**Hand-over note: crane-hung vacuum lifter for roof and wall panels**

I visited a maker of lifting gear who sells from a catalogue to small cladding crews. The crews sling panels by hand today, which marks the sheet and ties up three people. The maker expects to sell 150 lifters a year at a middle price. The crews compare it with hiring, but they won't trust a flimsy one.

What it has to do:

- Lift 350 kg. Panels are 1 m wide and up to 100 mm thick, flat or ribbed. Ribs run along the panel, 240 to 250 mm apart, with flats at least 110 mm wide between them.
- Take a panel lying flat from the stack, bring it upright and hold it there for the wall.
- Meet EN 13155: hold twice the rated load, flat and upright.
- Warn the crew if the vacuum or the power fails, and leave them five minutes to land the panel. A panel must not drop if the vacuum is lost.
- Hang on the crews' 2 t swivel hook, 34 mm thick at the bowl. Panel to hook may take up 1.2 m at most, because they work close under the jib.
- Work an eight-hour shift with no cable or air line, and be ready again next morning. The electrics are 12 V, like the rest of the maker's range.
- Live outdoors, in rain, at 0 to 40 °C.
- Weigh no more than 140 kg and travel on a 1,200 x 800 mm Euro pallet. Off the crane, one person must be able to move it over a hard floor.

The maker is a steel fabricator with a small machine shop. There is no money for moulds or casting dies, and the plate racks hold inch thicknesses. Assembly is by hand.

# The design

## What 350 kg means once the panel is upright

The panel weighs 350 x 9.81 = 3.43 kN. With a lifter of about 135 kg, the hook carries 485 x 9.81 = 4.8 kN.

Flat, the pads pull straight against the weight. Upright, only friction holds it, and that case sizes the pads. I set the warning level at -0.6 bar. Clean, dry rubber on coated sheet has a friction of about 0.7, but a poor surface may give only 0.5. Hanging plumb, twice the load at 0.5 then needs 2 x 3,434 / (0.5 x 60,000) = 0.229 m2.

The tilt joint has its own worst case. The pad face lies 105 mm from the tilt axis, so an upright panel 100 mm thick has its centre 155 mm out: 3,434 x 0.155 = 532 N m. I design for 550 N m.

## Four long pads for narrow flats

A round pad that fits a 110 mm flat encloses about 80 mm, or 50 cm2. It would take 46 of them. Two long pads would each be nearly 1.5 m long and overhang the pallet.

Four pads of 760 x 98 mm enclose 580 cm2 each, 0.232 m2 in all; at 550 mm long they would hold only 1.4 times the load at a friction of 0.5. They slide and clamp on a cross beam: the inner pair from 100 to 155 mm off centre, the outer pair from 348 to 391 mm. That covers the whole range of rib pitches.

Each pad is a milled aluminium plate with a cellular rubber seal in a groove. The panel squeezes the seal by 5 mm, a quarter of its height, and then bears on a firm rubber backing.

Each pad hangs on two 16 mm stainless stems with 14 mm of float. Rubber buffers under the stem washers share the load over an uneven panel. Upright, a stem takes 3,434 / 8 = 429 N. The panel's centre is 134 mm from the bush mouth, so the moment is 57 N m, or 143 MPa. The thread relief at the pad sees about the same.

## Equipment stays plumb, only the beam tilts

Cabinet, battery and pump could ride on the beam, but then a 21 kg battery and every lead would tilt with the panel. Beside the frame, some 50 kg of equipment would sit half a metre off centre and the empty lifter would hang askew.

So I stack them in a portal: two uprights of half-inch S355 plate, 503 mm apart, with a 500 mm cabinet between them, the vacuum tank below it and the beam at the foot. This costs height, but the hook still bears 1,031 mm above the panel. The pads swing to the back, which leaves door, gauge and valve in front.

The top tube is 70 x 50 x 5 mm. Each eye leg pulls 2.4 kN at 198 mm from the upright: 472 N m on about 10.8 cm3 at the drilled section, or 44 MPa.

## The crane tilts, a pin holds

An actuator on a 76 mm lever would need 7.2 kN, plus battery and controls. The crane can do the work instead. With the lock open, it stands a panel up about its foot, and hands push the last degrees.

The 60 x 60 x 5 mm beam turns in two acetal bushes with square holes, inside steel rings. Half the panel on one bush gives 1,717 / (93.5 x 60) = 0.3 MPa.

A spring plunger enters one of two holes, 90° apart, in a plate welded to the beam. At 76 mm radius, 550 N m puts 7.2 kN on its 15.9 mm shank, which is 36 MPa in shear. A forked lever draws the plunger from in front of the tank, and a catch pin holds that lever shut or open. The lock is opened only with the panel on the stack or fixed to the wall.

## Air in reserve, and an alarm that outlives the battery

One 12 V, 90 W piston pump of 3 m3/h, the only motor, starts at -0.65 bar and stops at -0.70. A 6.5 litre tank behind a non-return valve is the reserve. Upright at a friction of 0.5, a plumb panel slips at 3,434 / (0.5 x 0.232) = 29,600 Pa, or 0.30 bar, and one that leans 10° at 0.32 bar. From the warning level the tank can therefore take 0.28 x 6.5 = 1.8 bar litres of leakage, or just under 0.4 litres of free air a minute over five minutes.

Above -0.6 bar a red lamp and a sounder come on. The sounder has its own small cell and is held off by a relay, so a dead battery or a blown main fuse also sets it off. Switching off never vents the pads; only the hand valve does, and its lever is pinned.

With the pump running half the time, eight hours take (3.75 + 0.3) x 8 = 32 Ah. I fit 65 Ah and a 4 A charger.

There is one vacuum circuit, so one torn hose empties all four pads. Two circuits would double the valves and tanks. Three 1 t straps round the panel are the second hold instead.

## Hoses across the joint

Only hoses cross the tilt joint. Two feeds bow freely from quick couplings under the cabinet to tees on the outer pads, and an arch runs on to each inner pad. A water separator sits ahead of the valve. The leads to the door hang in a loop at its hinges.

## Wheels that must get out of the way

For moving by hand, the lifter lies on its right side on two 140 mm wheels, with the right strap holder drawn out. Set square, the rear tyre reaches 104 mm behind the tilt axis, but the upper end of an upright pad plate starts at 83 mm. So the wheel post swivels 30° and is pinned; stowed, the tyre reaches about 72 mm. The rib on the plate's back starts at 68 mm, so it ends below the tyre.

The upright plates also pass the post's lower lug. With pin holes like the upper one's it would reach 83 mm as well, so it is a plain lug that ends at 55 mm.

## What 150 a year asks of the shapes

Without dies, the frame is mainly laser-cut plate, 3/16 to 1/2 inch to suit the racks, and sawn tube, with one bent bar, all welded. The cabinet is folded 1.5 mm sheet. Pad plates and saddles, 600 of each a year, are milled from standard aluminium stock. Bushes, stems and plunger are turned. Pump, valves, separator, gauge, most electrics, wheels and straps are bought.

## Order of assembly, and service

The frame is welded, leak-tested and coated. Lock and bushes go in, then the beam slides through from the left and a cross bolt secures it. Separator and couplings follow, then the cabinet. Its pre-built equipment plate goes in only after that, because it covers the upper cabinet bolts. Hand valve, battery, door and wheels come next. Pads, straps and hoses come last. The battery leaves through the door once its plug is pulled and two wing nuts and its retainer are off.

## Check against the brief

The changes that are still open below are not in the model yet: it has stems for ribs up to 18 mm, the upright lock hole at 90°, the warning level at -0.6 bar and straps of 5 m at most.

- **Twice the load, flat:** suction met by calculation; 4 x 0.058 x 60,000 = 13.9 kN, 4 times. The proof test of the whole lifter is still to be done.
- **Twice the load, upright:** met by calculation for a plumb panel down to a friction of 0.5; 0.5 x 0.232 x 60,000 = 7.0 kN, 2.03 times. A thick panel leans, as shown below, and then also pulls off the pads: at 10° that leaves 2.03 / (cos 10° + 0.5 sin 10°) = 1.9 times, and at 3° just under 2, so there it is missed. Either the lean must go, or the warning level must drop to -0.64 bar and the pump's two levels with it. Below that friction it is missed, so panels must be wiped, and a pull test must prove the friction. The stems see about 290 MPa at twice the load, so the proof test must also show that they stay straight.
- **Panel width and ribs:** met for width and pitch; the pads span 880 mm at most and leave 6 mm each side in a 110 mm flat. Rib height is limited: with the pads at full float, the lock's plate on the beam stands only 18 mm above the flats. How high are the crews' ribs? Above 18 mm the pads need longer stems, which costs headroom, bends the stems more and, beyond 5 mm, loads the tilt joint past its 550 N m.
- **Flat to upright:** locked at both, but a thick panel hangs out of plumb and has to be pushed to the wall by hand. With its centre 2 m below the beam it is about 155 / 2,930, or 3°; gripped at its middle, up to 155 / 926, or nearly 10°. Will the crews accept this lean, or must the upright lock hole move past 90°, and the wheels out of the pads' way? That can cure 3° but not 10°: a tall panel hangs only 19 mm behind the wheel post's swivel plate, 747 mm above the tilt axis, and meets it at 19 / 747, or 1.5°; even without it, the uprights stop the panel at 57 / 832, or 4°. Tall panels must therefore be gripped near the top edge.
- **No drop on lost vacuum:** rests on the straps, so on the crew fitting them and leaving them on until the panel is placed. Upright, a strap must pass under the panel's foot and back over its top edge. The longest are 5 m, so at best they go round a panel just short of 2.5 m; for longer panels this is missed. Before release all three straps must be long enough to go round the longest panel, whose length the maker has to name; the fuller hanks may need bigger holders.
- **Warning:** provided; thresholds to be tested.
- **Five minutes without power:** to be tested.
- **Hook:** met; the eye is 86 mm wide and 100 mm high inside, for a bowl 34 mm thick, and 485 kg hangs on a 2 t hook.
- **Headroom:** met, 1,031 mm, plus 3 mm as the buffers sink, of the 1,200 mm allowed.
- **Shift and recharge:** 32 Ah and, with charging losses, about ten hours by estimate; a pump that never rests would need longer than a night. To be tested.
- **12 V:** met; battery, pump and controls are all 12 V.
- **Rain, 0 to 40 °C:** to be tested.
- **Mass:** 135 kg is the design figure; a rough sum of the parts comes to about 133, and the longer straps come on top. That is close to the 140 kg allowed; to be weighed.
- **Pallet:** met, 1,091 x 760 mm on 1,200 x 800 mm.
- **Moving by one person:** the wheels are rated for 100 kg each; the effort is to be tested. On the wheels, beam end and parking leg clear the floor by only some 30 mm, so hard floors only.
- **Price:** not costed; parts and hours must be added up before release and set against the cost of hiring.

design.py (build123d, millimetres) builds the pieces and their assembly, and ends with product, the parts list, where each made piece names the folder of its shop programs. Its other words: bodies: what moves as one, the first standing still; joins: how the copies of a body hold; joints: a tree, each at 0 in the pose drawn; stops: copies that meet at the end of a range; followers: pushed along until they touch; springs: their two ends; cables: drawn only; order: each copy with the way it comes from, and how far; show: about six seconds of the product at work; stands: false if it is held, hung or bolted down; mounted: what a wall, door or bench holds; bends: pressed aside as the other moves; carries: the load of its use; yearly: how many are made in a year; spec: the ratings, loads, sizes and flows of such a product; drives: what moves each axis; tools: tool points with their payload. Part 1 of 4:

FILE: design.py
"""Crane-hung vacuum panel lifter, 350 kg: a welded frame with its tank, a switch cabinet, and a tilting beam with four sprung suction pads."""

from collections import namedtuple
from math import acos, atan2, cos, hypot, radians, sin, tan

from build123d import *


# x runs along the beam, the door faces -y, and heights count from the top of the panel that the pads hold.

# Stock
PLATE, LUG_PLATE, CHEEK_PLATE, DISC_PLATE, BRACKET_PLATE = 12.7, 9.53, 7.94, 6.35, 4.76
THICK_SHEET, SHEET, THIN_SHEET = 3.04, 1.52, 0.76
BEND_R = {SHEET: 2, THICK_SHEET: 4, BRACKET_PLATE: 6}
# Outside diameter, pitch, tapping drill; the G sizes are ISO 228 pipe threads
THREADS = {"M3": (3, 0.5, 2.5), "M4": (4, 0.7, 3.3), "M5": (5, 0.8, 4.2), "M6": (6, 1, 5), "M8": (8, 1.25, 6.8), "M10": (10, 1.5, 8.5),
           "M10x1": (10, 1, 9), "M16x1.5": (16, 1.5, 14.5), "M22x1.5": (22, 1.5, 20.5), "M24x1.5": (24, 1.5, 22.5), "M52x1.5": (52, 1.5, 50.5),
           "G1/4": (13.157, 1.337, 11.8), "G3/8": (16.662, 1.337, 15.5)}
G14, G38 = THREADS["G1/4"][0], THREADS["G3/8"][0]
PORT_THREAD, AIRWAY = 9, 8  # length of a fitting's thread, bore of its passage

# Frame
FRAME_GAP = 503  # between the uprights
FRAME_IN, FRAME_OUT = FRAME_GAP / 2, FRAME_GAP / 2 + PLATE
UPRIGHT_FRONT, UPRIGHT_BACK, UPRIGHT_TOP = -40, 48, 937
TOP_DEPTH, TOP_HEIGHT, TOP_WALL, TOP_Z, TOP_VENT_X = 70, 50, 5, 906, -200  # its end welds clear the cabinet's roof
EYE_BAR, EYE_SPAN, EYE_R = 20, 106, 40
EYE_LEAN, EYE_LEG, EYE_HOLE = 11, 53, 20.24  # a 51/64" drill
EYE_FOOT = TOP_Z - TOP_HEIGHT / 2
EYE_SLANT = (EYE_SPAN / 2 - EYE_R) / sin(radians(EYE_LEAN))
EYE_CROWN = EYE_FOOT + EYE_LEG + EYE_SLANT * cos(radians(EYE_LEAN)) + EYE_R - EYE_BAR / 2
ROPE_LUG_LENGTH, ROPE_LUG_HEIGHT, ROPE_HOLE, ROPE_HOLE_OUT, ROPE_LUG_Z = 42, 30, 12, 28, 894
TANK_DEPTH, TANK_HEIGHT, TANK_WALL, TANK_Y, TANK_Z = 100, 160, 6, -10, 290
TANK_FRONT, TANK_BOTTOM, TANK_TOP = TANK_Y - TANK_DEPTH / 2, TANK_Z - TANK_HEIGHT / 2, TANK_Z + TANK_HEIGHT / 2
TANK_PORT_X, TANK_PORT_Z = -165, 346
WELD_LAND = 6
RAIL_D, RAIL_WALL, RAIL_Y, RAIL_Z, RAIL_ARM_R = 21.3, 2.6, -170, 315, 20
BACK_BAR_WIDTH, BACK_BAR_THICK, BACK_BAR_RISE = 40, 8, 195  # welded on their edges and from behind, so that the cabinet seats flat
FENDER, FENDER_WALL, FENDER_LENGTH = 25, 2, 222
FENDER_ANGLE, FENDER_Y, FENDER_Z = 40, -118, 312

# Tilt joint
AXIS_Z, TILT, OVERRUN = 105, 90, (0.8, 0.3)  # the stops lie past the flat and the upright lock hole, which the beam's sag in its bushes shifts toward upright
BEAM, BEAM_WALL, BEAM_LENGTH = 60, 5, 880
RING_D, RING_BORE, RING_LENGTH, RING_X, RING_EYE_R = 108, 94, 60, (-240, 264), 64
BUSH_D, BUSH_FLANGE_D, BUSH_FLANGE = 93.5, 106, 4
BEAM_SQUARE, BEAM_CORNER, END_PLAY = 60.8, 8, 0.5  # passes an EN 10219 tube at its largest, 60.6 with corners of R8
LEFT_BUSH_X = RING_X[0] - RING_LENGTH / 2 - END_PLAY - BUSH_FLANGE  # outer faces of the flanges
RIGHT_BUSH_X = RING_X[1] + RING_LENGTH / 2 + END_PLAY + BUSH_FLANGE
WIDE_WASHER, STEM_WASHER = (24, 8.4, 2), (30, 10.5, 2.5)  # ISO 7093 M8 and M10
INDEX_X, CROSS_BOLT_X = LEFT_BUSH_X - PLATE, RIGHT_BUSH_X + WIDE_WASHER[0] / 2  # the index plate keeps the left bush on, the cross bolt's washers the right
INDEX_R, INDEX_HUB_R, INDEX_ARC, INDEX_FOOT = 96, 54, (-70, 176), 73  # its foot stays 18 off the panel with the pads at full float
LOCK_R, LOCK_ANGLE, STOP_ANGLE = 76, 160, 46
LOCK_HOLES_D, STOP_PIN_D, STOP_SLOT, STOP_PIN_LENGTH = (16.5, 17.5), 20, 22, 36  # the upright hole is wider, so that the plunger drops in with the beam on its stop
GUIDE_D, GUIDE_FLATS, GUIDE_LENGTH, GUIDE_NOSE = 30, 27, 38, 20
GUIDE_BORE, GUIDE_END, GUIDE_STEM_HOLE, GUIDE_NUT = 16, 4, 8.4, 6
PLUNGER_D, PLUNGER_LENGTH, PLUNGER_NECK_D, PLUNGER_LEAD = 15.9, 38, 11, 5
PLUNGER_STEM_D, PLUNGER_THREAD, LOCK_TRAVEL = 8, 10, 16
LOCK_SPRING_ROOM = GUIDE_NOSE + GUIDE_LENGTH - GUIDE_END + LOCK_TRAVEL - PLUNGER_LENGTH
LOCK_SPRING_D, LOCK_SPRING_WIRE, LOCK_SPRING_COILS, LOCK_SPRING_FREE = 14.4, 1.2, 7.5, 44
KNOB_D, KNOB_HEAD, KNOB_NECK_D, KNOB_NECK = 28, 5, 12, 10
# A forked lever draws the knob, 4 to 1 at the middle of its grip, and keeps the hand in front of the tank, away from the saddles; a catch pin holds it shut or open
LOCK_SWING, LOCK_LEAN, LOCK_TOE, LOCK_BOSS_R, LOCK_PIVOT_HOLE = 32, 20, 9.5, 11, 8.4
LOCK_ARM = LOCK_TRAVEL / 2 / tan(radians(LOCK_SWING / 2))
LOCK_PIVOT_IN = GUIDE_LENGTH + KNOB_NECK - LOCK_TOE / 2 + LOCK_TRAVEL / 2  # from the upright's inner face
HANDLE_BAR, HANDLE_ANGLE, HANDLE_SPAN, HANDLE_WELD = 14, 62, (38, 150), 28
HANDLE_GRIP_D, HANDLE_GRIP, HANDLE_GRIP_END = 26, 80, 6
CATCH_R, CATCH_ANGLE, CATCH_HOLE = 28, 112, 5.5

# Suction pads and their mounts
PAD_X, INNER_STOPS = (-375, -135, 135, 375), (100, 155)  # as set; least and most for the inner pair
PAD_LENGTH, PAD_WIDTH, PAD_THICK, PAD_RIB_LENGTH = 760, 98, 12, 450  # the long narrow pad for close ribs; upright, its own rib ends below the stowed wheel
PAD_RIB_WIDTH, PAD_RIB, PAD_PORT_Y = 40, 15, -150
# Each seal encloses 580 cm2: at -0.6 bar the four pads pull with 13.9 kN, 4 times the rated load.
# An upright panel hangs by friction: 2.8 times the rated load at 0.7, for clean dry rubber on coated sheet, and twice at 0.5.
# EN 13155 asks for twice, so a wall panel is wiped where the pads sit, and the straps stay round it until it is placed.
SEAL_RIM, SEAL_WIDTH, SEAL_HEIGHT, SEAL_GROOVE = 1.5, 7.5, 20, 5
BACKING_THICK, BACKING_GAP, BACKING_NOTCH, BACKING_PITCH = 10, 2, 12, 50
PAD_UNDERSIDE = BACKING_THICK
SEAL_SQUEEZE = SEAL_HEIGHT - SEAL_GROOVE - BACKING_THICK  # 25%, with the panel drawn onto the backing
PAD_TOP = PAD_UNDERSIDE + PAD_THICK + PAD_RIB
SADDLE_WIDTH, SADDLE_LENGTH, SADDLE_WAIST = 50.8, 166, 96
SADDLE_FLOOR, SADDLE_WING, CLAMP_SLIT = 24, 36, 1
# A pad hangs on two rubber buffers of about 160 N/mm, which sink 2.7 at the rated load: a panel that humps 0.4 shifts only 7% of a pad's share
BUFFER_D, BUFFER_HEIGHT = 30, 12
SADDLE_TOP = BEAM / 2 - CLAMP_SLIT  # above the beam's axis
WING_TOP = SADDLE_TOP - BUFFER_HEIGHT
CAP_SCREW_Y, STEM_Y = 39.5, 67
STEM_D, STEM_FOOT, STEM_HEAD, STEM_HEX, STEM_COLLAR = 16, 19, 18, 24, 8
STEM_LENGTH = AXIS_Z + SADDLE_TOP - PAD_TOP
STEM_BUSH_D, STEM_BUSH_BORE, STEM_BUSH_LENGTH = 20, 16.5, 35
STEM_BUSH_FLANGE_D, STEM_BUSH_FLANGE, STEM_BUSH_PRESS = 27, 2, 0.08
FLOAT = AXIS_Z - BEAM / 2 - SADDLE_FLOOR - PAD_TOP
PAD_SPRING_ROOM = STEM_LENGTH - BUFFER_HEIGHT - SADDLE_WING - STEM_BUSH_FLANGE - STEM_COLLAR
PAD_SPRING_D, PAD_SPRING_WIRE, PAD_SPRING_COILS, PAD_SPRING_FREE = 26, 3, 4.5, 42  # the lifter's weight takes half the float
STOP_REACH, INDEX_STOP_X = SADDLE_WIDTH / 2 + 5, INDEX_X - 21  # from a stop screw to the saddle's middle; the screw that keeps the left pad off the index plate
STOP_SCREW_X = [*[side * x for side in (-1, 1) for x in (INNER_STOPS[0] - STOP_REACH, INNER_STOPS[1] + STOP_REACH)], INDEX_STOP_X]
HOSE_D, BARB_D, FERRULE, TAIL_HEIGHT = 17, 9, 14, 57
RISER_HEIGHT, TEE_HEIGHT, TEE_BRANCH_Z, TEE_BRANCH = 38, 66, 28, 42

# Strap holders
HOLDER_D, HOLDER_WALL, HOLDER_SOCKET, HOLDER_WIDTH = 48.3, 3.2, 60, 54
HOLDER_DISC_D, HOLDER_PIN_X, HOLDER_PIN_D = 112, 424, 10
HOLDER_PIN_LENGTH, HOLDER_PIN_HEAD_D, HOLDER_PIN_HEAD, CENTRE_HOLE, CLIP_Y = 68, 16, 5, 3, BEAM / 2 + 1.7
HOLDER_X = BEAM_LENGTH / 2 + 1  # inner face of the inner disc
STRAP_WIDTH, HANK_R, SLING_X, SLING_Y = 42, 70, -6, -162

# Cabinet
CABINET, CABINET_Z, CABINET_BACK, DOOR_Y = 500, 626, 40, -170
DOOR_DEPTH, DOOR_GAP, CABINET_RIM = 12, 0.8, 22
CABINET_FRONT = DOOR_Y + DOOR_DEPTH + DOOR_GAP
SIDE, CABINET_BOTTOM = CABINET / 2, CABINET_Z - CABINET / 2
CABINET_BOLTS = [(x, CABINET_Z + z) for z in (-BACK_BAR_RISE, BACK_BAR_RISE) for x in (-205, 205)]
SEAL_STRIP, SEAL_STRIP_HEIGHT = 12, 14
LAMP_X, LAMP_Z, LATCH_X, LATCH_RISE, PANEL_HOLE = (-135, 0, 135), 776, -205, 150, 22.5  # IEC 60947-5-1 holes
GAUGE_RING, GAUGE_CASE, GAUGE_SCREW_R, GAUGE_SWEEP, GAUGE_READING = 85, 63, 37.5, 270, 0.7
HINGE_D, HINGE_LENGTH, HINGE_OUT = 10, 30, 6.5
HINGE_RISE, HINGE_SWING, HINGE_LEAF = 180, 120, 3
HINGE_X, HINGE_Y = SIDE + HINGE_OUT, CABINET_FRONT - DOOR_GAP / 2
HINGE_SCREW_BACK, HINGE_SCREW_DROPS = 18, (7.5, 22.5)
CLINCH_NUTS = {4: (5.4, 7.9, 2), 6: (8.7, 11, 4)}  # hole, body, height
WALL_Y, SWITCH_Z, METER_Z, GLAND_Z = -100, 520, 778, 588
TANK_HOSE_Y, TANK_HOSE_Z, SOUNDER_X, SOUNDER_Y = -79, 462, -222, -116
PIPE_HOLE, RATING_PLATE, RATING_RIVET_X, RATING_Z = 17, (100, 60), 43, 700
HIGH_VENT, LOW_VENT = (-200, 858), (224, -80)  # in back and floor, for the pump's exhaust and the battery's gas
BOX_WIDTH, BOX_HEIGHT, BOX_DEPTH, BOX_Y = 140, 165, 52, -30
BOX_Z, BOX_SCREW_Y, BOX_SCREW_RISE, BOX_GLAND_Y = 780, 10, 50, -76
BOX_LATCH_IN, BOX_HINGE_RISE = 45, 46

MOUNT_WIDTH, MOUNT_HEIGHT, MOUNT_Z, MOUNT_STANDOFF = 444, 248, 724, 12
MOUNT_FACE = CABINET_BACK - MOUNT_STANDOFF - BRACKET_PLATE
MOUNT_SCREWS = [(x, z) for z in (612, 790) for x in (-212, 212)]
EARTH_X, EARTH_Z, DOOR_EARTH_X, DOOR_EARTH_Z = (-150, 150), 858, 205, 700
LANE, LANE_LIFT = 5, 4  # spacing of the leads in a cable clip, and their height off the sheet
ROOF_CLIP, RISER_CLIP, DOOR_CLIP_X, DOOR_CLIP_Z = (203.5, -100), (173, 705), (60, -70), 738
BATTERY, BATTERY_Y, BATTERY_POLE_X, BATTERY_POLE_Y = (350, 166, 174), -53, 150, 48
POLE_D, POLE_COVER_D, POLE_COVER, POLE_FUSE = 18, 28, 16, 44
TRAY_LENGTH, TRAY_WIDTH, TRAY_LEG_WIDTH, TRAY_TOP = 400, 181, 96, 402  # the narrow legs leave room for a socket on the riser's fitting
TRAY_LIP, TIE_ROD_X, TIE_ROD_LENGTH, TIE_ROD_FOOT, WAVE_WASHER = 18, 182, 200, 8, 0.5
BATTERY_TOP = TRAY_TOP + BATTERY[2]
RETAINER_LENGTH, RETAINER_WIDTH, BATTERY_PLUG_X = 386, 40, 25
PUMP_X, PUMP_Z, PUMP_FEET, PUMP_MOUNT = -125, 668, [(x, y) for y in (-43, 43) for x in (-55, 55)], 15
PUMP_HEAD_X, PUMP_PORT_HEIGHT, PUMP_AXIS = -48, 98, 38
CHARGER_X, CHARGER_Z, CHARGER, CHARGER_FEET = -122, 800, (140, 70, 48), [(-76, 22), (76, -22)]
BLOCK_X, BLOCK_LENGTH, BLOCK_SIDE, BLOCK_PORTS, BLOCK_SCREWS = 150, 120, 40, (-35, 0, 40), [(-17, 14), (20, -14)]
BOARD_X, BOARD_Z, BOARD, BOARD_POSTS, BOARD_STANDOFF = 25, 712, (64, 44, 1.6), [(x, y) for y in (-17, 17) for x in (-27, 27)], 10
BOARD_CORNER, BOARD_SUPPLY_X, BOARD_LAMP_X = 2, (-13, -8), 10
DIN_X, DIN_Z, DIN_LENGTH, DIN_SCREW_X, DIN_HALF = 85, 805, 236, 112, 36  # EN 60715 top-hat rail, 35 x 7.5
FUSE_X, PLUS_X, RELAY_X, BACKUP_X, MINUS_X = (-11, 7.5, 62.5), 35, (85.5, 113), 140.5, 172.5
VALVE_LINE_TURN = 35  # its swivel elbow points forward of the gauge's

# Pipework under and beside the cabinet
ELBOW_LONG, ELBOW_SHORT = 52, 20
PIPE_Y, PIPE_Z, RISER_X, SEPARATOR_X = -120, CABINET_BOTTOM - ELBOW_LONG, 213, 67
SEPARATOR_HEAD, SEPARATOR_SCREW_X, NIPPLE_HEX = 68, 18, 15
MANIFOLD_LENGTH, MANIFOLD_SIDE, COUPLING_X, MANIFOLD_SCREW_X, COUPLING_LENGTH = 112, 30, (-66, -16), -85, 92
MANIFOLD_END = SEPARATOR_X - SEPARATOR_HEAD / 2 - NIPPLE_HEX
SHELF_Z = PIPE_Z + MANIFOLD_SIDE / 2
BRACKET_WIDTH, BRACKET_REACH, BRACKET_LIP, TAB_WIDTH, TAB_REACH = 66, 92, 28, 30, 72
VALVE_X, VALVE_Y, VALVE_Z = SIDE + ELBOW_LONG, -110, 620
VALVE_HALF, VALVE_NECK, VALVE_TURN = 24, 26, 90
UPPER_PIPE_Z, LOWER_PIPE_Z = VALVE_Z + VALVE_HALF + ELBOW_SHORT, 504
LEVER_LENGTH, LEVER_WIDTH, LEVER_THICK, LEVER_SEAT, SPINDLE_D = 78, 18, DISC_PLATE, 33, 10
SPINDLE_FLATS, SAFETY_R, SAFETY_TRAVEL = 7, 25, 6
GUARD_SCREWS = [(9.5, -9.5), (-9.5, 9.5)]
GRIP_Y, GRIP_Z, GRIP_CENTRES, GRIP_D, GRIP_DEPTH = -22, 770, 160, 20, 48

# Transport gear: with the right strap holder drawn out and the post pinned square, the lifter lies on its right side on the twin wheels and the parking leg.
# The track straddles the centre of mass, 25 in front of the beam; parked, the weight leans on the leg, and wheeled, beam end and leg are 30 off the ground.
POST_X, POST_Y, POST_D = 322, 28, 33.7
POST_WALL, POST_Z, SWIVEL = 3.2, (378, 858), 30
POST_LUG_Z, POST_LUG_R, SWIVEL_SCREW_R = (423, 830), 27, 34
SWIVEL_PIN_D, SWIVEL_PIN_R, SWIVEL_PIN_TRAVEL, SWIVEL_PIN_THREAD = 8, 42, 8, 12
HUB, HUB_WALL, HUB_LENGTH = 40, 2.5, 44
WHEEL_Z, WHEEL_D, TYRE = 400, 140, 40
WHEEL_TRAIL, WHEEL_TRACK, WHEEL_HUB, WHEEL_PLAY = 100, 220, (-38, 18), 0.3
TRAIL_ARM, TRAIL_WALL, TRAIL_OVERHANG = 30, 2.5, 18
JOURNAL_D, AXLE_END, SPLIT_PIN_OUT, WHEEL_WASHER = 20, 13, 5.6, 3
AXLE_SHOULDER, JOURNAL_LENGTH = WHEEL_TRACK / 2 + WHEEL_HUB[0] - WHEEL_PLAY, WHEEL_HUB[1] - WHEEL_HUB[0] + AXLE_END
AXLE_OFFSET = AXLE_SHOULDER - WHEEL_WASHER - TRAIL_ARM / 2  # of the track's middle, in front of the arm
SPACER_D, SPACER_WALL = 26.9, 3.2
LEG_Z, LEG_D, LEG_ROOT, LEG_TIP_D, LEG_LENGTH, LEG_TURN = 690, 26, 62, 18, 133, 10

# What the lifter hangs on and holds
PANEL, HOOK_D, HOOK_R, HOOK_NECK, SWIVEL_EYE = (2000, 1300, 6), 34, 40, 132, 66
HOIST, SHEAVE_R, ROPE_D = 580, 40, 8  # the lift that lets the panel swing upright

UP, DOWN, FRONT, BACK, RIGHT, LEFT = (((0, 0, 1), (1, 0, 0)), ((0, 0, -1), (1, 0, 0)), ((0, -1, 0), (1, 0, 0)), ((0, 1, 0), (-1, 0, 0)),
                                      ((1, 0, 0), (0, 1, 0)), ((-1, 0, 0), (0, -1, 0)))
ON_BASE = (Align.CENTER, Align.CENTER, Align.MIN)


def spot(x, y, z):
    return [x, y, z + PANEL[2]]


def at(x, y, z, way=UP, spin=0):
    """A place on the lifter, with the piece's z pointing that way."""
    return Plane(spot(x, y, z), way[1], way[0]).location * Rot(0, 0, spin)


def polar(r, angle):
    return r * cos(radians(angle)), r * sin(radians(angle))


def outline(points, plane=Plane.XY):
    """A polygon; a third number rounds that corner."""
    with BuildSketch(plane) as sketch:
        Polygon(*[p[:2] for p in points], align=None)
        for x, y, *r in points:
            if r:
                fillet(sketch.vertices().sort_by_distance((x, y, 0))[0], r[0])
    return sketch.sketch


def belt(discs, plane=Plane.XY):
    """The taut outline round discs (x, y, r), listed anticlockwise."""
    pairs = list(zip(discs, discs[1:] + discs[:1]))
    normals = [atan2(b[1] - a[1], b[0] - a[0]) - acos((a[2] - b[2]) / hypot(b[0] - a[0], b[1] - a[1])) for a, b in pairs]
    rim = lambda disc, angle: (disc[0] + disc[2] * cos(angle), disc[1] + disc[2] * sin(angle))
    with BuildSketch(plane) as sketch:
        with BuildLine():
            for (a, b), here, after in zip(pairs, normals, normals[1:] + normals[:1]):
                run = Line(rim(a, here), rim(b, here))
                TangentArc(run @ 1, rim(b, after), tangent=run % 1)
        make_face()
    return sketch.sketch


def sector(r, start, end, plane=Plane.XY):
    with BuildSketch(plane) as sketch:
        with BuildLine():
            arc = CenterArc((0, 0), r, start, end - start)
            Polyline(arc @ 1, (0, 0), arc @ 0)
        make_face()
    return sketch.sketch


def arc_slot(r, start, end, width, stop_d):
    """A curved slot whose ends meet a pin of stop_d at the two angles."""
    short = (width - stop_d) / 2 / radians(r)
    with BuildSketch() as sketch:
        SlotArc(Edge.make_circle(r, start_angle=start + short, end_angle=end - short), width)
    return sketch.sketch


def folded(points, t, plane=Plane.XY):
    """The section of a sheet that lies left of the points, with a square bend at each."""
    points, r = [Vector(p) for p in points], BEND_R[t]
    lefts = [(b - a).normalized().rotate(Axis.Z, 90) for a, b in zip(points, points[1:])]
    face, back = [tuple(points[0])[:2]], [tuple(points[0] + lefts[0] * t)[:2]]
    for p, before, after in zip(points[1:], lefts, lefts[1:]):
        radii = (r + t, r) if before.cross(after).Z > 0 else (r, r + t)
        face.append((*tuple(p)[:2], radii[0]))
        back.append((*tuple(p + (before + after) * t)[:2], radii[1]))
    return outline([*face, tuple(points[-1])[:2], tuple(points[-1] + lefts[-1] * t)[:2], *back[::-1]], plane)


def box_section(w, h, wall, plane=Plane.XY):
    """EN 10219 hollow section."""
    with BuildSketch(plane) as sketch:
        RectangleRounded(w, h, 2 * wall)
        RectangleRounded(w - 2 * wall, h - 2 * wall, wall, mode=Mode.SUBTRACT)
    return sketch.sketch


def ring(d, bore, plane=Plane.XY):
    with BuildSketch(plane) as sketch:
        Circle(d / 2)
        Circle(bore / 2, mode=Mode.SUBTRACT)
    return sketch.sketch


def turn(profile, mode=Mode.ADD):
    """Revolves a half section of (radius, z) about z."""
    revolve(outline(profile, Plane.XZ), Axis.Z, mode=mode)


def rod(d, z0, z1, centre=(0, 0), plane=Plane.XY, mode=Mode.ADD):
    with Locations(plane.location * Pos(*centre, z0)):
        Cylinder(d / 2, z1 - z0, align=ON_BASE, mode=mode)


def bore(d, z0, z1, centre=(0, 0), plane=Plane.XY):
    rod(d, z0, z1, centre, plane, Mode.SUBTRACT)


def block(w, h, z0, z1, centre=(0, 0), r=0, plane=Plane.XY, mode=Mode.ADD):
    with BuildSketch(plane.offset(z0)) as sketch:
        with Locations(centre):
            RectangleRounded(w, h, r) if r else Rectangle(w, h)
    extrude(sketch.sketch, amount=z1 - z0, mode=mode)


def hexagon(flats, z0, z1, plane=Plane.XY, mode=Mode.ADD):
    with BuildSketch(plane.offset(z0)) as sketch:
        RegularPolygon(flats / 2, 6, major_radius=False)
    extrude(sketch.sketch, amount=z1 - z0, mode=mode)


# A drilled hole: its mouth, its way in, the drill, its depth at full size, its thread or countersink, and whether its floor is flat
Drilled = namedtuple("Drilled", "at way d depth thread thread_depth sink flat", defaults=(None, 0, 0, False))
X, Y, Z, NEG_X, NEG_Y, NEG_Z = (1, 0, 0), (0, 1, 0), (0, 0, 1), (-1, 0, 0), (0, -1, 0), (0, 0, -1)


def tapped(mouth, way, thread, thread_depth, depth=None):
    """With no depth of its own the hole goes through a wall that is thread_depth thick."""
    _, pitch, drill = THREADS[thread]
    return Drilled(mouth, way, drill, depth, thread, thread_depth) if depth else Drilled(mouth, way, drill, thread_depth + 3.5 * pitch, thread, thread_depth + 2 * pitch)


def drill(holes):
    for hole in holes:
        plane = Plane(hole.at, z_dir=hole.way)
        bore(hole.d, -0.5, hole.depth, plane=plane)
        if not hole.flat:
            with Locations(plane.location * Pos(0, 0, hole.depth)):
                Cone(hole.d / 2, 0, 0.3 * hole.d, align=ON_BASE, mode=Mode.SUBTRACT)
        if hole.thread:
            bore(THREADS[hole.thread][0], -0.5, hole.thread_depth, plane=plane)
        if hole.sink:
            with Locations(plane):
                Cone(hole.sink / 2, 0, hole.sink / 2, align=ON_BASE, mode=Mode.SUBTRACT)


# ---------------------------------------------------------------- Frame

def upright_outline(foot):
    """Hanger, tank end and rail arm in one plate, drawn about the tilt axis."""
    front, low, high = TANK_FRONT - WELD_LAND, TANK_BOTTOM - WELD_LAND, TANK_TOP + WELD_LAND
    edge = [(UPRIGHT_BACK, AXIS_Z), (UPRIGHT_BACK, UPRIGHT_TOP, 6), (UPRIGHT_FRONT, UPRIGHT_TOP, 6), (UPRIGHT_FRONT, high, 8), (front, high, 12),
            (front, RAIL_Z + RAIL_ARM_R, 10), (RAIL_Y - RAIL_ARM_R, RAIL_Z + RAIL_ARM_R, 15), (RAIL_Y - RAIL_ARM_R, RAIL_Z - RAIL_ARM_R, 15), (front, RAIL_Z - 2.5 * RAIL_ARM_R, 10),
            (front, low, 10), (-UPRIGHT_BACK, low, 7), (-UPRIGHT_BACK, AXIS_Z)]
    with BuildSketch() as sketch:
        add(outline([(y, z - AXIS_Z, *r) for y, z, *r in edge]))
        add(foot)
        fillet([v for v in sketch.vertices() if abs(abs(v.X) - UPRIGHT_BACK) < 0.01 and 0 < v.Y < low - AXIS_Z - 10], 6)
        Circle(RING_D / 2 + 0.2, mode=Mode.SUBTRACT)
        with Locations((RAIL_Y, RAIL_Z - AXIS_Z)):
            Circle(RAIL_D / 2 + 0.2, mode=Mode.SUBTRACT)
    return sketch.sketch


LOCK_HOLES = [tapped((*polar(LOCK_R, LOCK_ANGLE), PLATE), NEG_Z, "M24x1.5", PLATE)]
LEFT_UPRIGHT_HOLES = [*LOCK_HOLES, Drilled((*polar(LOCK_R, STOP_ANGLE), PLATE), NEG_Z, STOP_PIN_D, PLATE + 1),
                      *[tapped((BOX_SCREW_Y, BOX_Z + side * BOX_SCREW_RISE - AXIS_Z, 0), Z, "M6", PLATE) for side in (-1, 1)]]
RIGHT_UPRIGHT_HOLES = [Drilled((GRIP_Y, GRIP_Z + side * GRIP_CENTRES / 2 - AXIS_Z, 0), Z, 9, PLATE + 1, sink=17.9) for side in (-1, 1)]


def make_left_upright():
    """Its foot is widened for the stop pin, the lock lever's lug and the lock."""
    lock = Vector(polar(LOCK_R, LOCK_ANGLE))
    lug = lock + Vector(polar(2 * LOCK_ARM, 90 + LOCK_LEAN))
    with BuildPart() as part:
        extrude(upright_outline(belt([(0, 0, RING_EYE_R), (*polar(LOCK_R, STOP_ANGLE), 20), (TANK_FRONT + 10, TANK_BOTTOM + 20 - AXIS_Z, 12), (lug.X, lug.Y, 20), (lock.X, lock.Y, 24)])), amount=PLATE)
        drill(LEFT_UPRIGHT_HOLES)
    return part.part


def make_right_upright():
    with BuildSketch() as foot:
        Circle(RING_EYE_R)
    with BuildPart() as part:
        extrude(upright_outline(foot.sketch), amount=PLATE)
        drill(RIGHT_UPRIGHT_HOLES)
    return part.part


TOP_TUBE_HOLES = [*[Drilled((side * EYE_SPAN / 2, 0, TOP_HEIGHT / 2), NEG_Z, EYE_HOLE, TOP_HEIGHT + 1) for side in (-1, 1)],
                  Drilled((TOP_VENT_X, 0, -TOP_HEIGHT / 2), Z, 5, TOP_WALL + 1)]  # lets the air out in welding and stoving


def make_top_tube():
    with BuildPart() as part:
        extrude(box_section(TOP_DEPTH, TOP_HEIGHT, TOP_WALL, Plane.YZ), amount=FRAME_IN, both=True)
        drill(TOP_TUBE_HOLES)
    return part.part


EYE_BENDS = [(EYE_LEAN, EYE_SLANT), (180 - 2 * EYE_LEAN, EYE_SLANT), (EYE_LEAN, EYE_LEG)]  # each with the straight that follows it


def make_lifting_eye():
    """Its legs pass through both walls of the top tube."""
    with BuildPart() as part:
        with BuildLine(Plane.XZ):
            run = Line((-EYE_SPAN / 2, 0), (-EYE_SPAN / 2, EYE_LEG))
            for angle, straight in EYE_BENDS:
                bend = JernArc(run @ 1, run % 1, EYE_R, -angle)
                run = Line(bend @ 1, bend @ 1 + (bend % 1) * straight)
        with BuildSketch():
            with Locations((-EYE_SPAN / 2, 0)):
                Circle(EYE_BAR / 2)
        sweep()
    return part.part


def make_rope_lug():
    half = ROPE_LUG_HEIGHT / 2
    with BuildPart() as part:
        extrude(outline([(0, -half), (ROPE_LUG_LENGTH, -half, 6), (ROPE_LUG_LENGTH, half, 6), (0, half)]), amount=LUG_PLATE)
        with Locations((ROPE_HOLE_OUT, 0)):
            Hole(ROPE_HOLE / 2)
    return part.part


TANK_HOLES = [tapped((TANK_PORT_X, -TANK_DEPTH / 2, TANK_PORT_Z - TANK_Z), Y, "G3/8", TANK_WALL),
              tapped((SEPARATOR_X, 0, -TANK_HEIGHT / 2), Z, "G1/4", TANK_WALL)]  # drain


def make_vacuum_tank():
    with BuildPart() as part:
        extrude(box_section(TANK_DEPTH, TANK_HEIGHT, TANK_WALL, Plane.YZ), amount=FRAME_IN, both=True)
        drill(TANK_HOLES)
    return part.part


def make_guard_rail():
    with BuildPart() as part:
        extrude(ring(RAIL_D, RAIL_D - 2 * RAIL_WALL, Plane.YZ), amount=FRAME_OUT, both=True)
    return part.part


def make_pivot_ring():
    with BuildPart() as part:
        extrude(ring(RING_D, RING_BORE), amount=RING_LENGTH / 2, both=True)
        chamfer(part.edges().filter_by(GeomType.CIRCLE), 1)
    return part.part


def make_stop_pin():
    with BuildPart() as part:
        Cylinder(STOP_PIN_D / 2, STOP_PIN_LENGTH, align=ON_BASE)
        chamfer(part.edges().filter_by(GeomType.CIRCLE), 1)
    return part.part


BACK_BAR_HOLES = [tapped((x, 0, 0), Y, "M8", BACK_BAR_THICK) for x, _ in CABINET_BOLTS[:2]]


def make_back_bar():
    with BuildPart() as part:
        Box(FRAME_GAP, BACK_BAR_THICK, BACK_BAR_WIDTH, align=(Align.CENTER, Align.MIN, Align.CENTER))
        drill(BACK_BAR_HOLES)
    return part.part


def make_separator_bracket():
    with BuildPart() as part:
        extrude(folded([(-BRACKET_REACH, BRACKET_LIP), (-BRACKET_REACH, 0), (0, 0)], BRACKET_PLATE, Plane.YZ), amount=BRACKET_WIDTH / 2, both=True)
        with Locations(*[(side * SEPARATOR_SCREW_X, PIPE_Y - TANK_FRONT) for side in (-1, 1)]):
            Hole(3.5)
    return part.part


def make_manifold_tab():
    half = TAB_WIDTH / 2
    with BuildPart() as part:
        extrude(outline([(half, 0), (-half, 0), (-half, -TAB_REACH, 6), (half, -TAB_REACH, 6)]), amount=BRACKET_PLATE)
        with Locations((0, PIPE_Y - TANK_FRONT)):
            Hole(4)
    return part.part


def make_fender():
    with BuildPart() as part:
        extrude(box_section(FENDER, FENDER, FENDER_WALL, Plane.YZ.offset(-FENDER)), amount=FENDER_LENGTH + FENDER)
        split(bisect_by=Plane((0, 0, 0), z_dir=(*polar(1, -FENDER_ANGLE), 0)))
    return part.part


# ---------------------------------------------------------------- Beam and tilt lock

BEAM_HOLES = [Drilled((CROSS_BOLT_X, 0, BEAM / 2), NEG_Z, 8.2, BEAM + 1),
              *[Drilled((side * HOLDER_PIN_X, -BEAM / 2, 0), Y, HOLDER_PIN_D + 0.5, BEAM + 1) for side in (-1, 1)],
              *[tapped((x, 0, BEAM / 2), NEG_Z, "M6", BEAM_WALL) for x in STOP_SCREW_X]]


def make_beam():
    with BuildPart() as part:
        extrude(box_section(BEAM, BEAM, BEAM_WALL, Plane.YZ), amount=BEAM_LENGTH / 2, both=True)
        drill(BEAM_HOLES)
    return part.part


BUSH_LENGTH = BUSH_FLANGE + RING_LENGTH
BUSH_PROFILE = [(BUSH_FLANGE_D / 2, 0), (BUSH_FLANGE_D / 2, BUSH_FLANGE), (BUSH_D / 2, BUSH_FLANGE), (BUSH_D / 2, BUSH_LENGTH - 1), (BUSH_D / 2 - 1, BUSH_LENGTH)]


def make_pivot_bush():
    """Turns with the beam, inside the ring."""
    with BuildPart() as part:
        turn([(0, 0), *BUSH_PROFILE, (0, BUSH_LENGTH)])
        block(BEAM_SQUARE, BEAM_SQUARE, 0, BUSH_LENGTH, r=BEAM_CORNER, mode=Mode.SUBTRACT)
    return part.part


INDEX_HOLES = [Drilled((*polar(LOCK_R, LOCK_ANGLE - angle), PLATE), NEG_Z, d, PLATE + 1) for angle, d in zip((0, TILT), LOCK_HOLES_D)]


def make_index_plate():
    """Two lock holes a quarter turn apart, and the slot whose ends meet the stop pin; the top of its square lies on the beam."""
    with BuildPart() as part:
        with BuildSketch() as sketch:
            add(sector(INDEX_R, *INDEX_ARC))
            Circle(INDEX_HUB_R)
            with Locations((0, -INDEX_FOOT)):
                Rectangle(2 * INDEX_R, INDEX_R, align=(Align.CENTER, Align.MAX), mode=Mode.SUBTRACT)
            fillet([v for v in sketch.vertices() if v.Y < 10 and v.X < LOCK_R], 8)
            with Locations((0, (BEAM - BEAM_SQUARE) / 2)):
                RectangleRounded(BEAM_SQUARE, BEAM_SQUARE, BEAM_CORNER, mode=Mode.SUBTRACT)
            add(arc_slot(LOCK_R, STOP_ANGLE - TILT - OVERRUN[1], STOP_ANGLE + OVERRUN[0], STOP_SLOT, STOP_PIN_D), mode=Mode.SUBTRACT)
        extrude(amount=PLATE)
        drill(INDEX_HOLES)
    return part.part


RELIEF, PLUNGER_RELIEF = 3, 2  # widths of the threads' relief grooves
GUIDE_PROFILE = [(10.9, -GUIDE_NOSE), (12, 1.1 - GUIDE_NOSE), (12, -RELIEF), (10.9, -RELIEF), (10.9, 0), (GUIDE_D / 2, 0), (GUIDE_D / 2, GUIDE_LENGTH - 1), (GUIDE_D / 2 - 1, GUIDE_LENGTH)]
GUIDE_FLAT_LENGTH = 14


def make_lock_guide():
    with BuildPart() as part:
        turn([(0, -GUIDE_NOSE), *GUIDE_PROFILE, (0, GUIDE_LENGTH)])
        bore(GUIDE_BORE, -GUIDE_NOSE, GUIDE_LENGTH - GUIDE_END)
        bore(GUIDE_STEM_HOLE, 0, GUIDE_LENGTH)
        for side in (-1, 1):
            block(GUIDE_D, 4, GUIDE_LENGTH - GUIDE_FLAT_LENGTH, GUIDE_LENGTH, (0, side * (GUIDE_FLATS / 2 + 2)), mode=Mode.SUBTRACT)
    return part.part


PLUNGER_NECK_END = PLUNGER_LENGTH + LOCK_SPRING_ROOM - LOCK_TRAVEL
PLUNGER_STEM_END = PLUNGER_LENGTH + LOCK_SPRING_ROOM + GUIDE_END
PLUNGER_PROFILE = [(PLUNGER_D / 2 - 1, 0), (PLUNGER_D / 2, PLUNGER_LEAD), (PLUNGER_D / 2, PLUNGER_LENGTH), (PLUNGER_NECK_D / 2, PLUNGER_LENGTH), (PLUNGER_NECK_D / 2, PLUNGER_NECK_END),
                   (PLUNGER_STEM_D / 2, PLUNGER_NECK_END), (PLUNGER_STEM_D / 2, PLUNGER_STEM_END), (2.2, PLUNGER_STEM_END), (2.2, PLUNGER_STEM_END + PLUNGER_RELIEF),
                   (3, PLUNGER_STEM_END + PLUNGER_RELIEF), (3, PLUNGER_STEM_END + PLUNGER_THREAD - 0.7), (2.3, PLUNGER_STEM_END + PLUNGER_THREAD)]


def make_lock_plunger():
    with BuildPart() as part:
        turn([(0, 0), *PLUNGER_PROFILE, (0, PLUNGER_STEM_END + PLUNGER_THREAD)])
    return part.part


def make_lock_spring():
    with BuildPart() as part:
        extrude(ring(LOCK_SPRING_D, LOCK_SPRING_D - 2 * LOCK_SPRING_WIRE), amount=LOCK_SPRING_ROOM)
    return part.part


CATCHES = [polar(CATCH_R, CATCH_ANGLE + angle) for angle in (0, LOCK_SWING)]
LOCK_LUG_HOLES = [Drilled((*centre, PLATE), NEG_Z, d, PLATE + 1) for centre, d in (((0, 0), LOCK_PIVOT_HOLE), *[(catch, CATCH_HOLE) for catch in CATCHES])]
LOCK_CHEEK_HOLES = [Drilled((0, 0, CHEEK_PLATE), NEG_Z, LOCK_PIVOT_HOLE, CHEEK_PLATE + 1), tapped((*CATCHES[0], CHEEK_PLATE), NEG_Z, "M10x1", CHEEK_PLATE)]


def make_lock_lug():
    """Drawn about the lever's pivot; the catch pin drops into one hole with the lock shut, into the other with it open."""
    with BuildPart() as part:
        extrude(belt([(0, 0, LOCK_BOSS_R), (*CATCHES[0], 8), (-LOCK_PIVOT_IN - 6, 20, 13)]), amount=PLATE)
        split(bisect_by=Plane.YZ.offset(-LOCK_PIVOT_IN))
        drill(LOCK_LUG_HOLES)
    return part.part


def make_lock_cheek():
    """Its toe reaches behind the knob's head."""
    with BuildPart() as part:
        with BuildSketch():
            add(belt([(0, 0, LOCK_BOSS_R), (*polar(HANDLE_SPAN[0] + HANDLE_WELD, HANDLE_ANGLE), HANDLE_BAR / 2 - 1), (*CATCHES[0], 11)]))
            add(belt([(-LOCK_TRAVEL / 2, y, LOCK_TOE / 2) for y in (-LOCK_ARM, CATCHES[0][1])]))
        extrude(amount=CHEEK_PLATE)
        drill(LOCK_CHEEK_HOLES)
    return part.part


def make_lock_handle():
    with BuildPart() as part:
        block(HANDLE_BAR, HANDLE_BAR, *HANDLE_SPAN)
    return part.part


# ---------------------------------------------------------------- Pad mounts and pads

SADDLE_BOTTOM = -BEAM / 2 - SADDLE_FLOOR
SADDLE_HOLES = [tapped((0, side * CAP_SCREW_Y, SADDLE_TOP), NEG_Z, "M8", 18, 22) for side in (-1, 1)]


def make_pad_saddle():
    """Drawn about the beam's axis; the cap's screws, at 12 N m, pull its floor against the beam."""
    waist, end, wing = SADDLE_WAIST / 2, SADDLE_LENGTH / 2, WING_TOP - SADDLE_WING
    half = [(waist, SADDLE_BOTTOM), (waist, wing), (end, wing), (end, WING_TOP), (waist, WING_TOP), (waist, SADDLE_TOP), (BEAM_SQUARE / 2, SADDLE_TOP), (BEAM_SQUARE / 2, -BEAM / 2)]
    with BuildPart() as part:
        extrude(outline(half + [(-y, z) for y, z in half[::-1]], Plane.YZ), amount=SADDLE_WIDTH / 2, both=True)
        with Locations((0, -STEM_Y), (0, STEM_Y)):
            Hole(STEM_BUSH_D / 2)
        drill(SADDLE_HOLES)
    return part.part


CAP_HOLES = [Drilled((0, side * CAP_SCREW_Y, LUG_PLATE), NEG_Z, 9, LUG_PLATE + 1) for side in (-1, 1)]


def make_saddle_cap():
    with BuildPart() as part:
        block(SADDLE_WIDTH, SADDLE_WAIST + 4, 0, LUG_PLATE, r=4)
        drill(CAP_HOLES)
    return part.part


STEM_FOOT_PROFILE = [(STEM_D / 2 - 1, -STEM_FOOT), (STEM_D / 2, 1 - STEM_FOOT), (STEM_D / 2, -RELIEF), (6.9, -RELIEF), (6.9, 0)]
STEM_PROFILE = [(STEM_D / 2, STEM_COLLAR), (STEM_D / 2, STEM_LENGTH - 0.5), (STEM_D / 2 - 0.5, STEM_LENGTH), (3.9, STEM_LENGTH), (3.9, STEM_LENGTH + RELIEF),
                (5, STEM_LENGTH + RELIEF), (5, STEM_LENGTH + STEM_HEAD - 1), (4, STEM_LENGTH + STEM_HEAD)]


def make_pad_stem():
    """Its hexagon takes the spanner, seats on the pad, which sets the stem's height, and carries the spring."""
    top = STEM_LENGTH + STEM_HEAD
    with BuildPart() as part:
        turn([(0, -STEM_FOOT), *STEM_FOOT_PROFILE, *STEM_PROFILE, (CENTRE_HOLE / 2, top), (0, top - CENTRE_HOLE / 2 / tan(radians(30)))])
        hexagon(STEM_HEX, 0, STEM_COLLAR)
    return part.part


def make_stem_buffer():
    with BuildPart() as part:
        extrude(ring(BUFFER_D, STEM_BUSH_BORE), amount=BUFFER_HEIGHT)
    return part.part


STEM_BUSH_PROFILE = [(STEM_BUSH_FLANGE_D / 2, -STEM_BUSH_FLANGE), (STEM_BUSH_FLANGE_D / 2, 0), ((STEM_BUSH_D + STEM_BUSH_PRESS) / 2, 0),
                     ((STEM_BUSH_D + STEM_BUSH_PRESS) / 2, STEM_BUSH_LENGTH - 0.6), (STEM_BUSH_D / 2 - 0.56, STEM_BUSH_LENGTH)]


def make_stem_bush():
    """The pad's spring keeps its flange against the saddle."""
    with BuildPart() as part:
        turn([(STEM_BUSH_BORE / 2, -STEM_BUSH_FLANGE), *STEM_BUSH_PROFILE, (STEM_BUSH_BORE / 2, STEM_BUSH_LENGTH)])
    return part.part


def make_pad_spring():
    with BuildPart() as part:
        extrude(ring(PAD_SPRING_D, PAD_SPRING_D - 2 * PAD_SPRING_WIRE), amount=PAD_SPRING_ROOM)
    return part.part


def pad_outline(inset):
    with BuildSketch() as sketch:
        SlotOverall(PAD_LENGTH - 2 * inset, PAD_WIDTH - 2 * inset, rotation=90)
    return sketch.sketch


def seal_outline():
    return pad_outline(SEAL_RIM) - pad_outline(SEAL_RIM + SEAL_WIDTH)


STEM_HOLES = [tapped((0, side * STEM_Y, PAD_THICK + PAD_RIB), NEG_Z, "M16x1.5", STEM_FOOT + 2.5, STEM_FOOT + 5)._replace(flat=True) for side in (-1, 1)]
PAD_PORT = [tapped((0, PAD_PORT_Y, PAD_THICK + PAD_RIB), NEG_Z, "G1/4", 12, 15), Drilled((0, PAD_PORT_Y, PAD_THICK + PAD_RIB), NEG_Z, AIRWAY, PAD_THICK + PAD_RIB + 1)]


def make_suction_pad_plate():
    with BuildPart() as part:
        extrude(pad_outline(0), amount=PAD_THICK)
        with BuildSketch(Plane.XY.offset(PAD_THICK)):
            SlotOverall(PAD_RIB_LENGTH, PAD_RIB_WIDTH, rotation=90)
        extrude(amount=PAD_RIB)
        extrude(seal_outline(), amount=SEAL_GROOVE, mode=Mode.SUBTRACT)
        drill(STEM_HOLES + PAD_PORT)
    return part.part


def make_pad_seal():
    with BuildPart() as part:
        extrude(seal_outline(), amount=SEAL_HEIGHT)
    return part.part


BACKING_NOTCHES = [((-1) ** k * PAD_WIDTH / 4, PAD_PORT_Y + k * BACKING_PITCH) for k in range(-3, 10)]


def make_pad_backing():
    """The panel bears on it once the seal is squeezed; its notches drain the face into the gap all round, and one of them lies under the port."""
    with BuildPart() as part:
        with BuildSketch():
            add(pad_outline(SEAL_RIM + SEAL_WIDTH + BACKING_GAP))
            with Locations(*BACKING_NOTCHES):
                SlotCenterToCenter(PAD_WIDTH / 2, BACKING_NOTCH, mode=Mode.SUBTRACT)
        extrude(amount=BACKING_THICK)
    return part.part


# ---------------------------------------------------------------- Strap holders

HOLDER_TUBE_HOLES = [Drilled((-HOLDER_D / 2, 0, HOLDER_PIN_X - HOLDER_X), X, HOLDER_PIN_D + 0.5, HOLDER_D + 1)]
END_DISC_HOLES = [tapped((0, 0, LUG_PLATE), NEG_Z, "M10", LUG_PLATE)]


def make_holder_tube():
    with BuildPart() as part:
        extrude(ring(HOLDER_D, HOLDER_D - 2 * HOLDER_WALL, Plane.XY.offset(-HOLDER_SOCKET)), amount=HOLDER_SOCKET + HOLDER_WIDTH)
        drill(HOLDER_TUBE_HOLES)
    return part.part


def make_holder_disc():
    with BuildPart() as part:
        extrude(ring(HOLDER_DISC_D, HOLDER_D + 0.4), amount=THICK_SHEET)
    return part.part


def make_holder_end_disc():
    with BuildPart() as part:
        Cylinder(HOLDER_DISC_D / 2, LUG_PLATE, align=ON_BASE)
        drill(END_DISC_HOLES)
    return part.part


HOLDER_PIN_PROFILE = [(HOLDER_PIN_D / 2 - 1, -HOLDER_PIN_LENGTH), (HOLDER_PIN_D / 2, 1 - HOLDER_PIN_LENGTH), (HOLDER_PIN_D / 2, 0), (HOLDER_PIN_HEAD_D / 2, 0),
                      (HOLDER_PIN_HEAD_D / 2, HOLDER_PIN_HEAD - 1), (HOLDER_PIN_HEAD_D / 2 - 1, HOLDER_PIN_HEAD)]
HOLDER_PIN_HOLES = [Drilled((0, HOLDER_PIN_D / 2, -BEAM / 2 - CLIP_Y), NEG_Y, 3.2, HOLDER_PIN_D + 1)]


def make_holder_pin():
    with BuildPart() as part:
        turn([(0, CENTRE_HOLE / 2 / tan(radians(30)) - HOLDER_PIN_LENGTH), (CENTRE_HOLE / 2, -HOLDER_PIN_LENGTH), *HOLDER_PIN_PROFILE, (0, HOLDER_PIN_HEAD)])
        drill(HOLDER_PIN_HOLES)
    return part.part


# ---------------------------------------------------------------- Cabinet

KNUCKLE = BEND_R[SHEET] + SHEET  # what a bend takes off the outside of a flat
OPENING = SIDE - CABINET_RIM


def hinge_screws(rise):
    """Heights of the screws of a pair of hinges; the upper one is reversed, so that nothing lifts off."""
    return [*[-rise - drop for drop in HINGE_SCREW_DROPS], *[rise + END_PLAY + drop for drop in HINGE_SCREW_DROPS]]


def make_cabinet_shell():
    """Back, sides and the door's jambs in one wrap, drawn at the cabinet's mid height."""
    wrap = [(OPENING, CABINET_FRONT), (SIDE, CABINET_FRONT), (SIDE, CABINET_BACK), (-SIDE, CABINET_BACK), (-SIDE, CABINET_FRONT), (-OPENING, CABINET_FRONT)]
    left = [(WALL_Y, SWITCH_Z, PANEL_HOLE), (WALL_Y, GLAND_Z, 16.4), (TANK_HOSE_Y, TANK_HOSE_Z, PIPE_HOLE)]
    right = [(WALL_Y, METER_Z, 52.5), (VALVE_Y, UPPER_PIPE_Z, PIPE_HOLE + 1), (VALVE_Y, LOWER_PIPE_Z, PIPE_HOLE + 1),
             *[(HINGE_Y + HINGE_SCREW_BACK, CABINET_Z + z, CLINCH_NUTS[4][0]) for z in hinge_screws(HINGE_RISE)]]
    back = [*[(x, z, 10) for x, z in CABINET_BOLTS], *[(x, z, 8.7) for x, z in MOUNT_SCREWS], *[(side * RATING_RIVET_X, RATING_Z, 3.1) for side in (-1, 1)], (*HIGH_VENT, PANEL_HOLE)]
    with BuildPart() as part:
        extrude(folded(wrap, SHEET), amount=SIDE - SHEET, both=True)
        for holes, plane in ((left, Plane.YZ.offset(-SIDE)), (right, Plane.YZ.offset(SIDE)), (back, Plane.XZ.offset(-CABINET_BACK))):
            with BuildSketch(plane):
                for u, z, d in holes:
                    with Locations((u, z - CABINET_Z)):
                        Circle(d / 2)
            extrude(amount=2 * SHEET, both=True, mode=Mode.SUBTRACT)
    return part.part


def cabinet_end(holes):
    """Roof or floor, outside at z = 0, with the rim that fills the front between the jambs."""
    rim, relief = OPENING - 0.3, CABINET_FRONT + KNUCKLE + SHEET
    half = [(SIDE, CABINET_BACK, KNUCKLE), (SIDE, CABINET_FRONT, KNUCKLE), (rim + 2, CABINET_FRONT), (rim + 2, relief, 0.9), (rim, relief, 0.9), (rim, CABINET_FRONT + KNUCKLE)]
    with BuildPart() as part:
        extrude(outline(half + [(-x, *rest) for x, *rest in half[::-1]]), amount=SHEET)
        extrude(folded([(CABINET_FRONT, CABINET_RIM), (CABINET_FRONT, 0), (0, 0)], SHEET, Plane.YZ), amount=rim, both=True)
        for x, y, d in holes:
            bore(d, 0, SHEET, (x, y))
    return part.part


def make_cabinet_roof():
    return cabinet_end([])


def make_cabinet_floor():
    return cabinet_end([(RISER_X, PIPE_Y, PIPE_HOLE + 1), (SOUNDER_X, SOUNDER_Y, PANEL_HOLE), (*LOW_VENT, PANEL_HOLE)])


def pan(width, height, depth, lip=0):
    """Adds a tray of sheet with its outside at z = 0 and four sides toward -z; a lip turns in from the side at +x."""
    w, h = width / 2, height / 2
    extrude(folded([*[(w - lip, -depth)] * bool(lip), (w, -depth), (w, 0), (-w, 0), (-w, -depth)], SHEET, Plane.XZ), amount=h - KNUCKLE, both=True)
    extrude(folded([(h, -depth), (h, 0), (-h, 0), (-h, -depth)], SHEET, Plane.YZ), amount=w - KNUCKLE, both=True)


GAUGE_SCREWS = [polar(GAUGE_SCREW_R, angle) for angle in (90, 210, 330)]

def make_door():
    with BuildPart() as part:
        pan(CABINET, CABINET, DOOR_DEPTH)
        with Locations(*[(x, LAMP_Z - CABINET_Z) for x in LAMP_X], (LATCH_X, LATCH_RISE), (LATCH_X, -LATCH_RISE)):
            Hole(PANEL_HOLE / 2)
        Hole(GAUGE_CASE / 2 + 0.5)
        with Locations(*GAUGE_SCREWS):
            Hole(1.8)
    return part.part


def make_lead_box():
    """Drawn from its back; the lock's cam catches behind its lip."""
    with BuildPart() as part:
        pan(BOX_WIDTH, BOX_HEIGHT, BOX_DEPTH, CABINET_RIM)
        with Locations(*[(BOX_SCREW_Y - BOX_Y, side * BOX_SCREW_RISE) for side in (-1, 1)]):
            Hole(3.3, 2 * SHEET)
        bore(16.4, BOX_HEIGHT / 2 - 2 * SHEET, BOX_HEIGHT / 2, (BOX_GLAND_Y - BOX_Y, -BOX_DEPTH / 2), Plane.XZ)
        for z in hinge_screws(BOX_HINGE_RISE):
            bore(CLINCH_NUTS[4][0], -BOX_WIDTH / 2, 2 * SHEET - BOX_WIDTH / 2, (z, HINGE_SCREW_BACK - BOX_DEPTH - DOOR_GAP / 2), Plane.YZ)
    return part.part


def make_lead_box_lid():
    with BuildPart() as part:
        pan(BOX_WIDTH, BOX_HEIGHT, DOOR_DEPTH)
        with Locations((BOX_LATCH_IN - BOX_WIDTH / 2, 0)):
            Hole(PANEL_HOLE / 2)
    return part.part


def make_rating_plate():
    with BuildPart() as part:
        with BuildSketch():
            RectangleRounded(*RATING_PLATE, 4)
            with Locations((-RATING_RIVET_X, 0), (RATING_RIVET_X, 0)):
                Circle(1.55, mode=Mode.SUBTRACT)
        extrude(amount=THIN_SHEET)
    return part.part


PUMP_MOUNTS = [(PUMP_X + x, PUMP_Z + z) for x, z in PUMP_FEET]
CHARGER_SCREWS = [(CHARGER_X + x, CHARGER_Z + z) for x, z in CHARGER_FEET]
DIN_SCREWS = [(DIN_X + side * DIN_SCREW_X, DIN_Z) for side in (-1, 1)]
VACUUM_BLOCK_SCREWS = [(BLOCK_X + x, PUMP_Z + z) for x, z in BLOCK_SCREWS]
BOARD_SCREWS = [(BOARD_X + x, BOARD_Z + z) for x, z in BOARD_POSTS]
MOUNT_HOLES = [tapped((x, z - MOUNT_Z, 0), NEG_Z, thread, BRACKET_PLATE)
               for thread, places in (("M5", PUMP_MOUNTS + VACUUM_BLOCK_SCREWS), ("M4", CHARGER_SCREWS + DIN_SCREWS), ("M3", BOARD_SCREWS)) for x, z in places]


def make_mounting_plate():
    with BuildPart() as part:
        with BuildSketch():
            RectangleRounded(MOUNT_WIDTH, MOUNT_HEIGHT, 5)
            with Locations(*[(x, z - MOUNT_Z) for x, z in MOUNT_SCREWS]):
                Circle(3.4, mode=Mode.SUBTRACT)
        extrude(amount=-BRACKET_PLATE)
        drill(MOUNT_HOLES)
    return part.part


TRAY_HOLES = [Drilled((side * TIE_ROD_X, 0, 0), NEG_Z, CLINCH_NUTS[6][0], THICK_SHEET + 1) for side in (-1, 1)]


def make_battery_tray():
    """Legs down at its ends, lips up along its sides."""
    t, leg = THICK_SHEET, TRAY_TOP - CABINET_BOTTOM - SHEET
    l, w = TRAY_LENGTH / 2, TRAY_WIDTH / 2
    with BuildPart() as part:
        extrude(folded([(l, -leg), (l, 0), (-l, 0), (-l, -leg)], t, Plane.XZ), amount=TRAY_LEG_WIDTH / 2, both=True)
        extrude(folded([(-w, TRAY_LIP - t), (-w, -t), (w, -t), (w, TRAY_LIP - t)], t, Plane.YZ), amount=BATTERY[0] / 2 - 10, both=True)
        drill(TRAY_HOLES)
    return part.part


BATTERY_PLUG_SCREWS = [(BATTERY_PLUG_X - 20, side * 13) for side in (-1, 1)]
RETAINER_HOLES = [tapped((*p, DISC_PLATE), NEG_Z, "M3", DISC_PLATE) for p in BATTERY_PLUG_SCREWS]


def make_battery_retainer():
    with BuildPart() as part:
        with BuildSketch():
            RectangleRounded(RETAINER_LENGTH, RETAINER_WIDTH, 6)
            with Locations((-TIE_ROD_X, 0), (TIE_ROD_X, 0)):
                Circle(3.5, mode=Mode.SUBTRACT)
        extrude(amount=DISC_PLATE)
        drill(RETAINER_HOLES)
    return part.part


def make_monitor_board():
    """Lights the amber lamp when the battery falls under 11.5 V."""
    with BuildPart() as part:
        with BuildSketch():
            RectangleRounded(*BOARD[:2], BOARD_CORNER)
            with Locations(*BOARD_POSTS):
                Circle(1.6, mode=Mode.SUBTRACT)
        extrude(amount=BOARD[2])
    return part.part


# ---------------------------------------------------------------- Vacuum line

def port(mouth, way, thread, reach, d=AIRWAY):
    return [tapped(mouth, way, thread, 10.5, 13), Drilled(mouth, way, d, reach)]


BLOCK_MID = BLOCK_SIDE / 2
VACUUM_BLOCK_HOLES = [
    # Tank gallery: non-return valve, tank hose, pump switch, line to the hand valve
    *port((-BLOCK_LENGTH / 2, 0, BLOCK_MID), X, "G3/8", BLOCK_LENGTH / 2 + 4), *port((BLOCK_PORTS[0], 0, BLOCK_SIDE), NEG_Z, "G1/4", BLOCK_MID - 2, 4),
    *[hole for x in BLOCK_PORTS[:2] for hole in port((x, -BLOCK_MID, BLOCK_MID), Y, "G3/8", BLOCK_MID - 1, 7)],
    # Pad gallery: gauge, sensing line, alarm switch
    tapped((BLOCK_PORTS[2], -BLOCK_MID, BLOCK_MID), Y, "G1/4", 10.5, 13), *port((BLOCK_PORTS[2], BLOCK_MID, BLOCK_MID), NEG_Y, "G3/8", BLOCK_MID + 8),
    *port((BLOCK_PORTS[2], 0, BLOCK_SIDE), NEG_Z, "G1/4", BLOCK_MID - 2, 4),
    *[Drilled((*p, BLOCK_SIDE), NEG_Z, 5.5, BLOCK_SIDE + 1) for p in BLOCK_SCREWS]]


def make_vacuum_block():
    with BuildPart() as part:
        Box(BLOCK_LENGTH, BLOCK_SIDE, BLOCK_SIDE, align=ON_BASE)
        drill(VACUUM_BLOCK_HOLES)
    return part.part
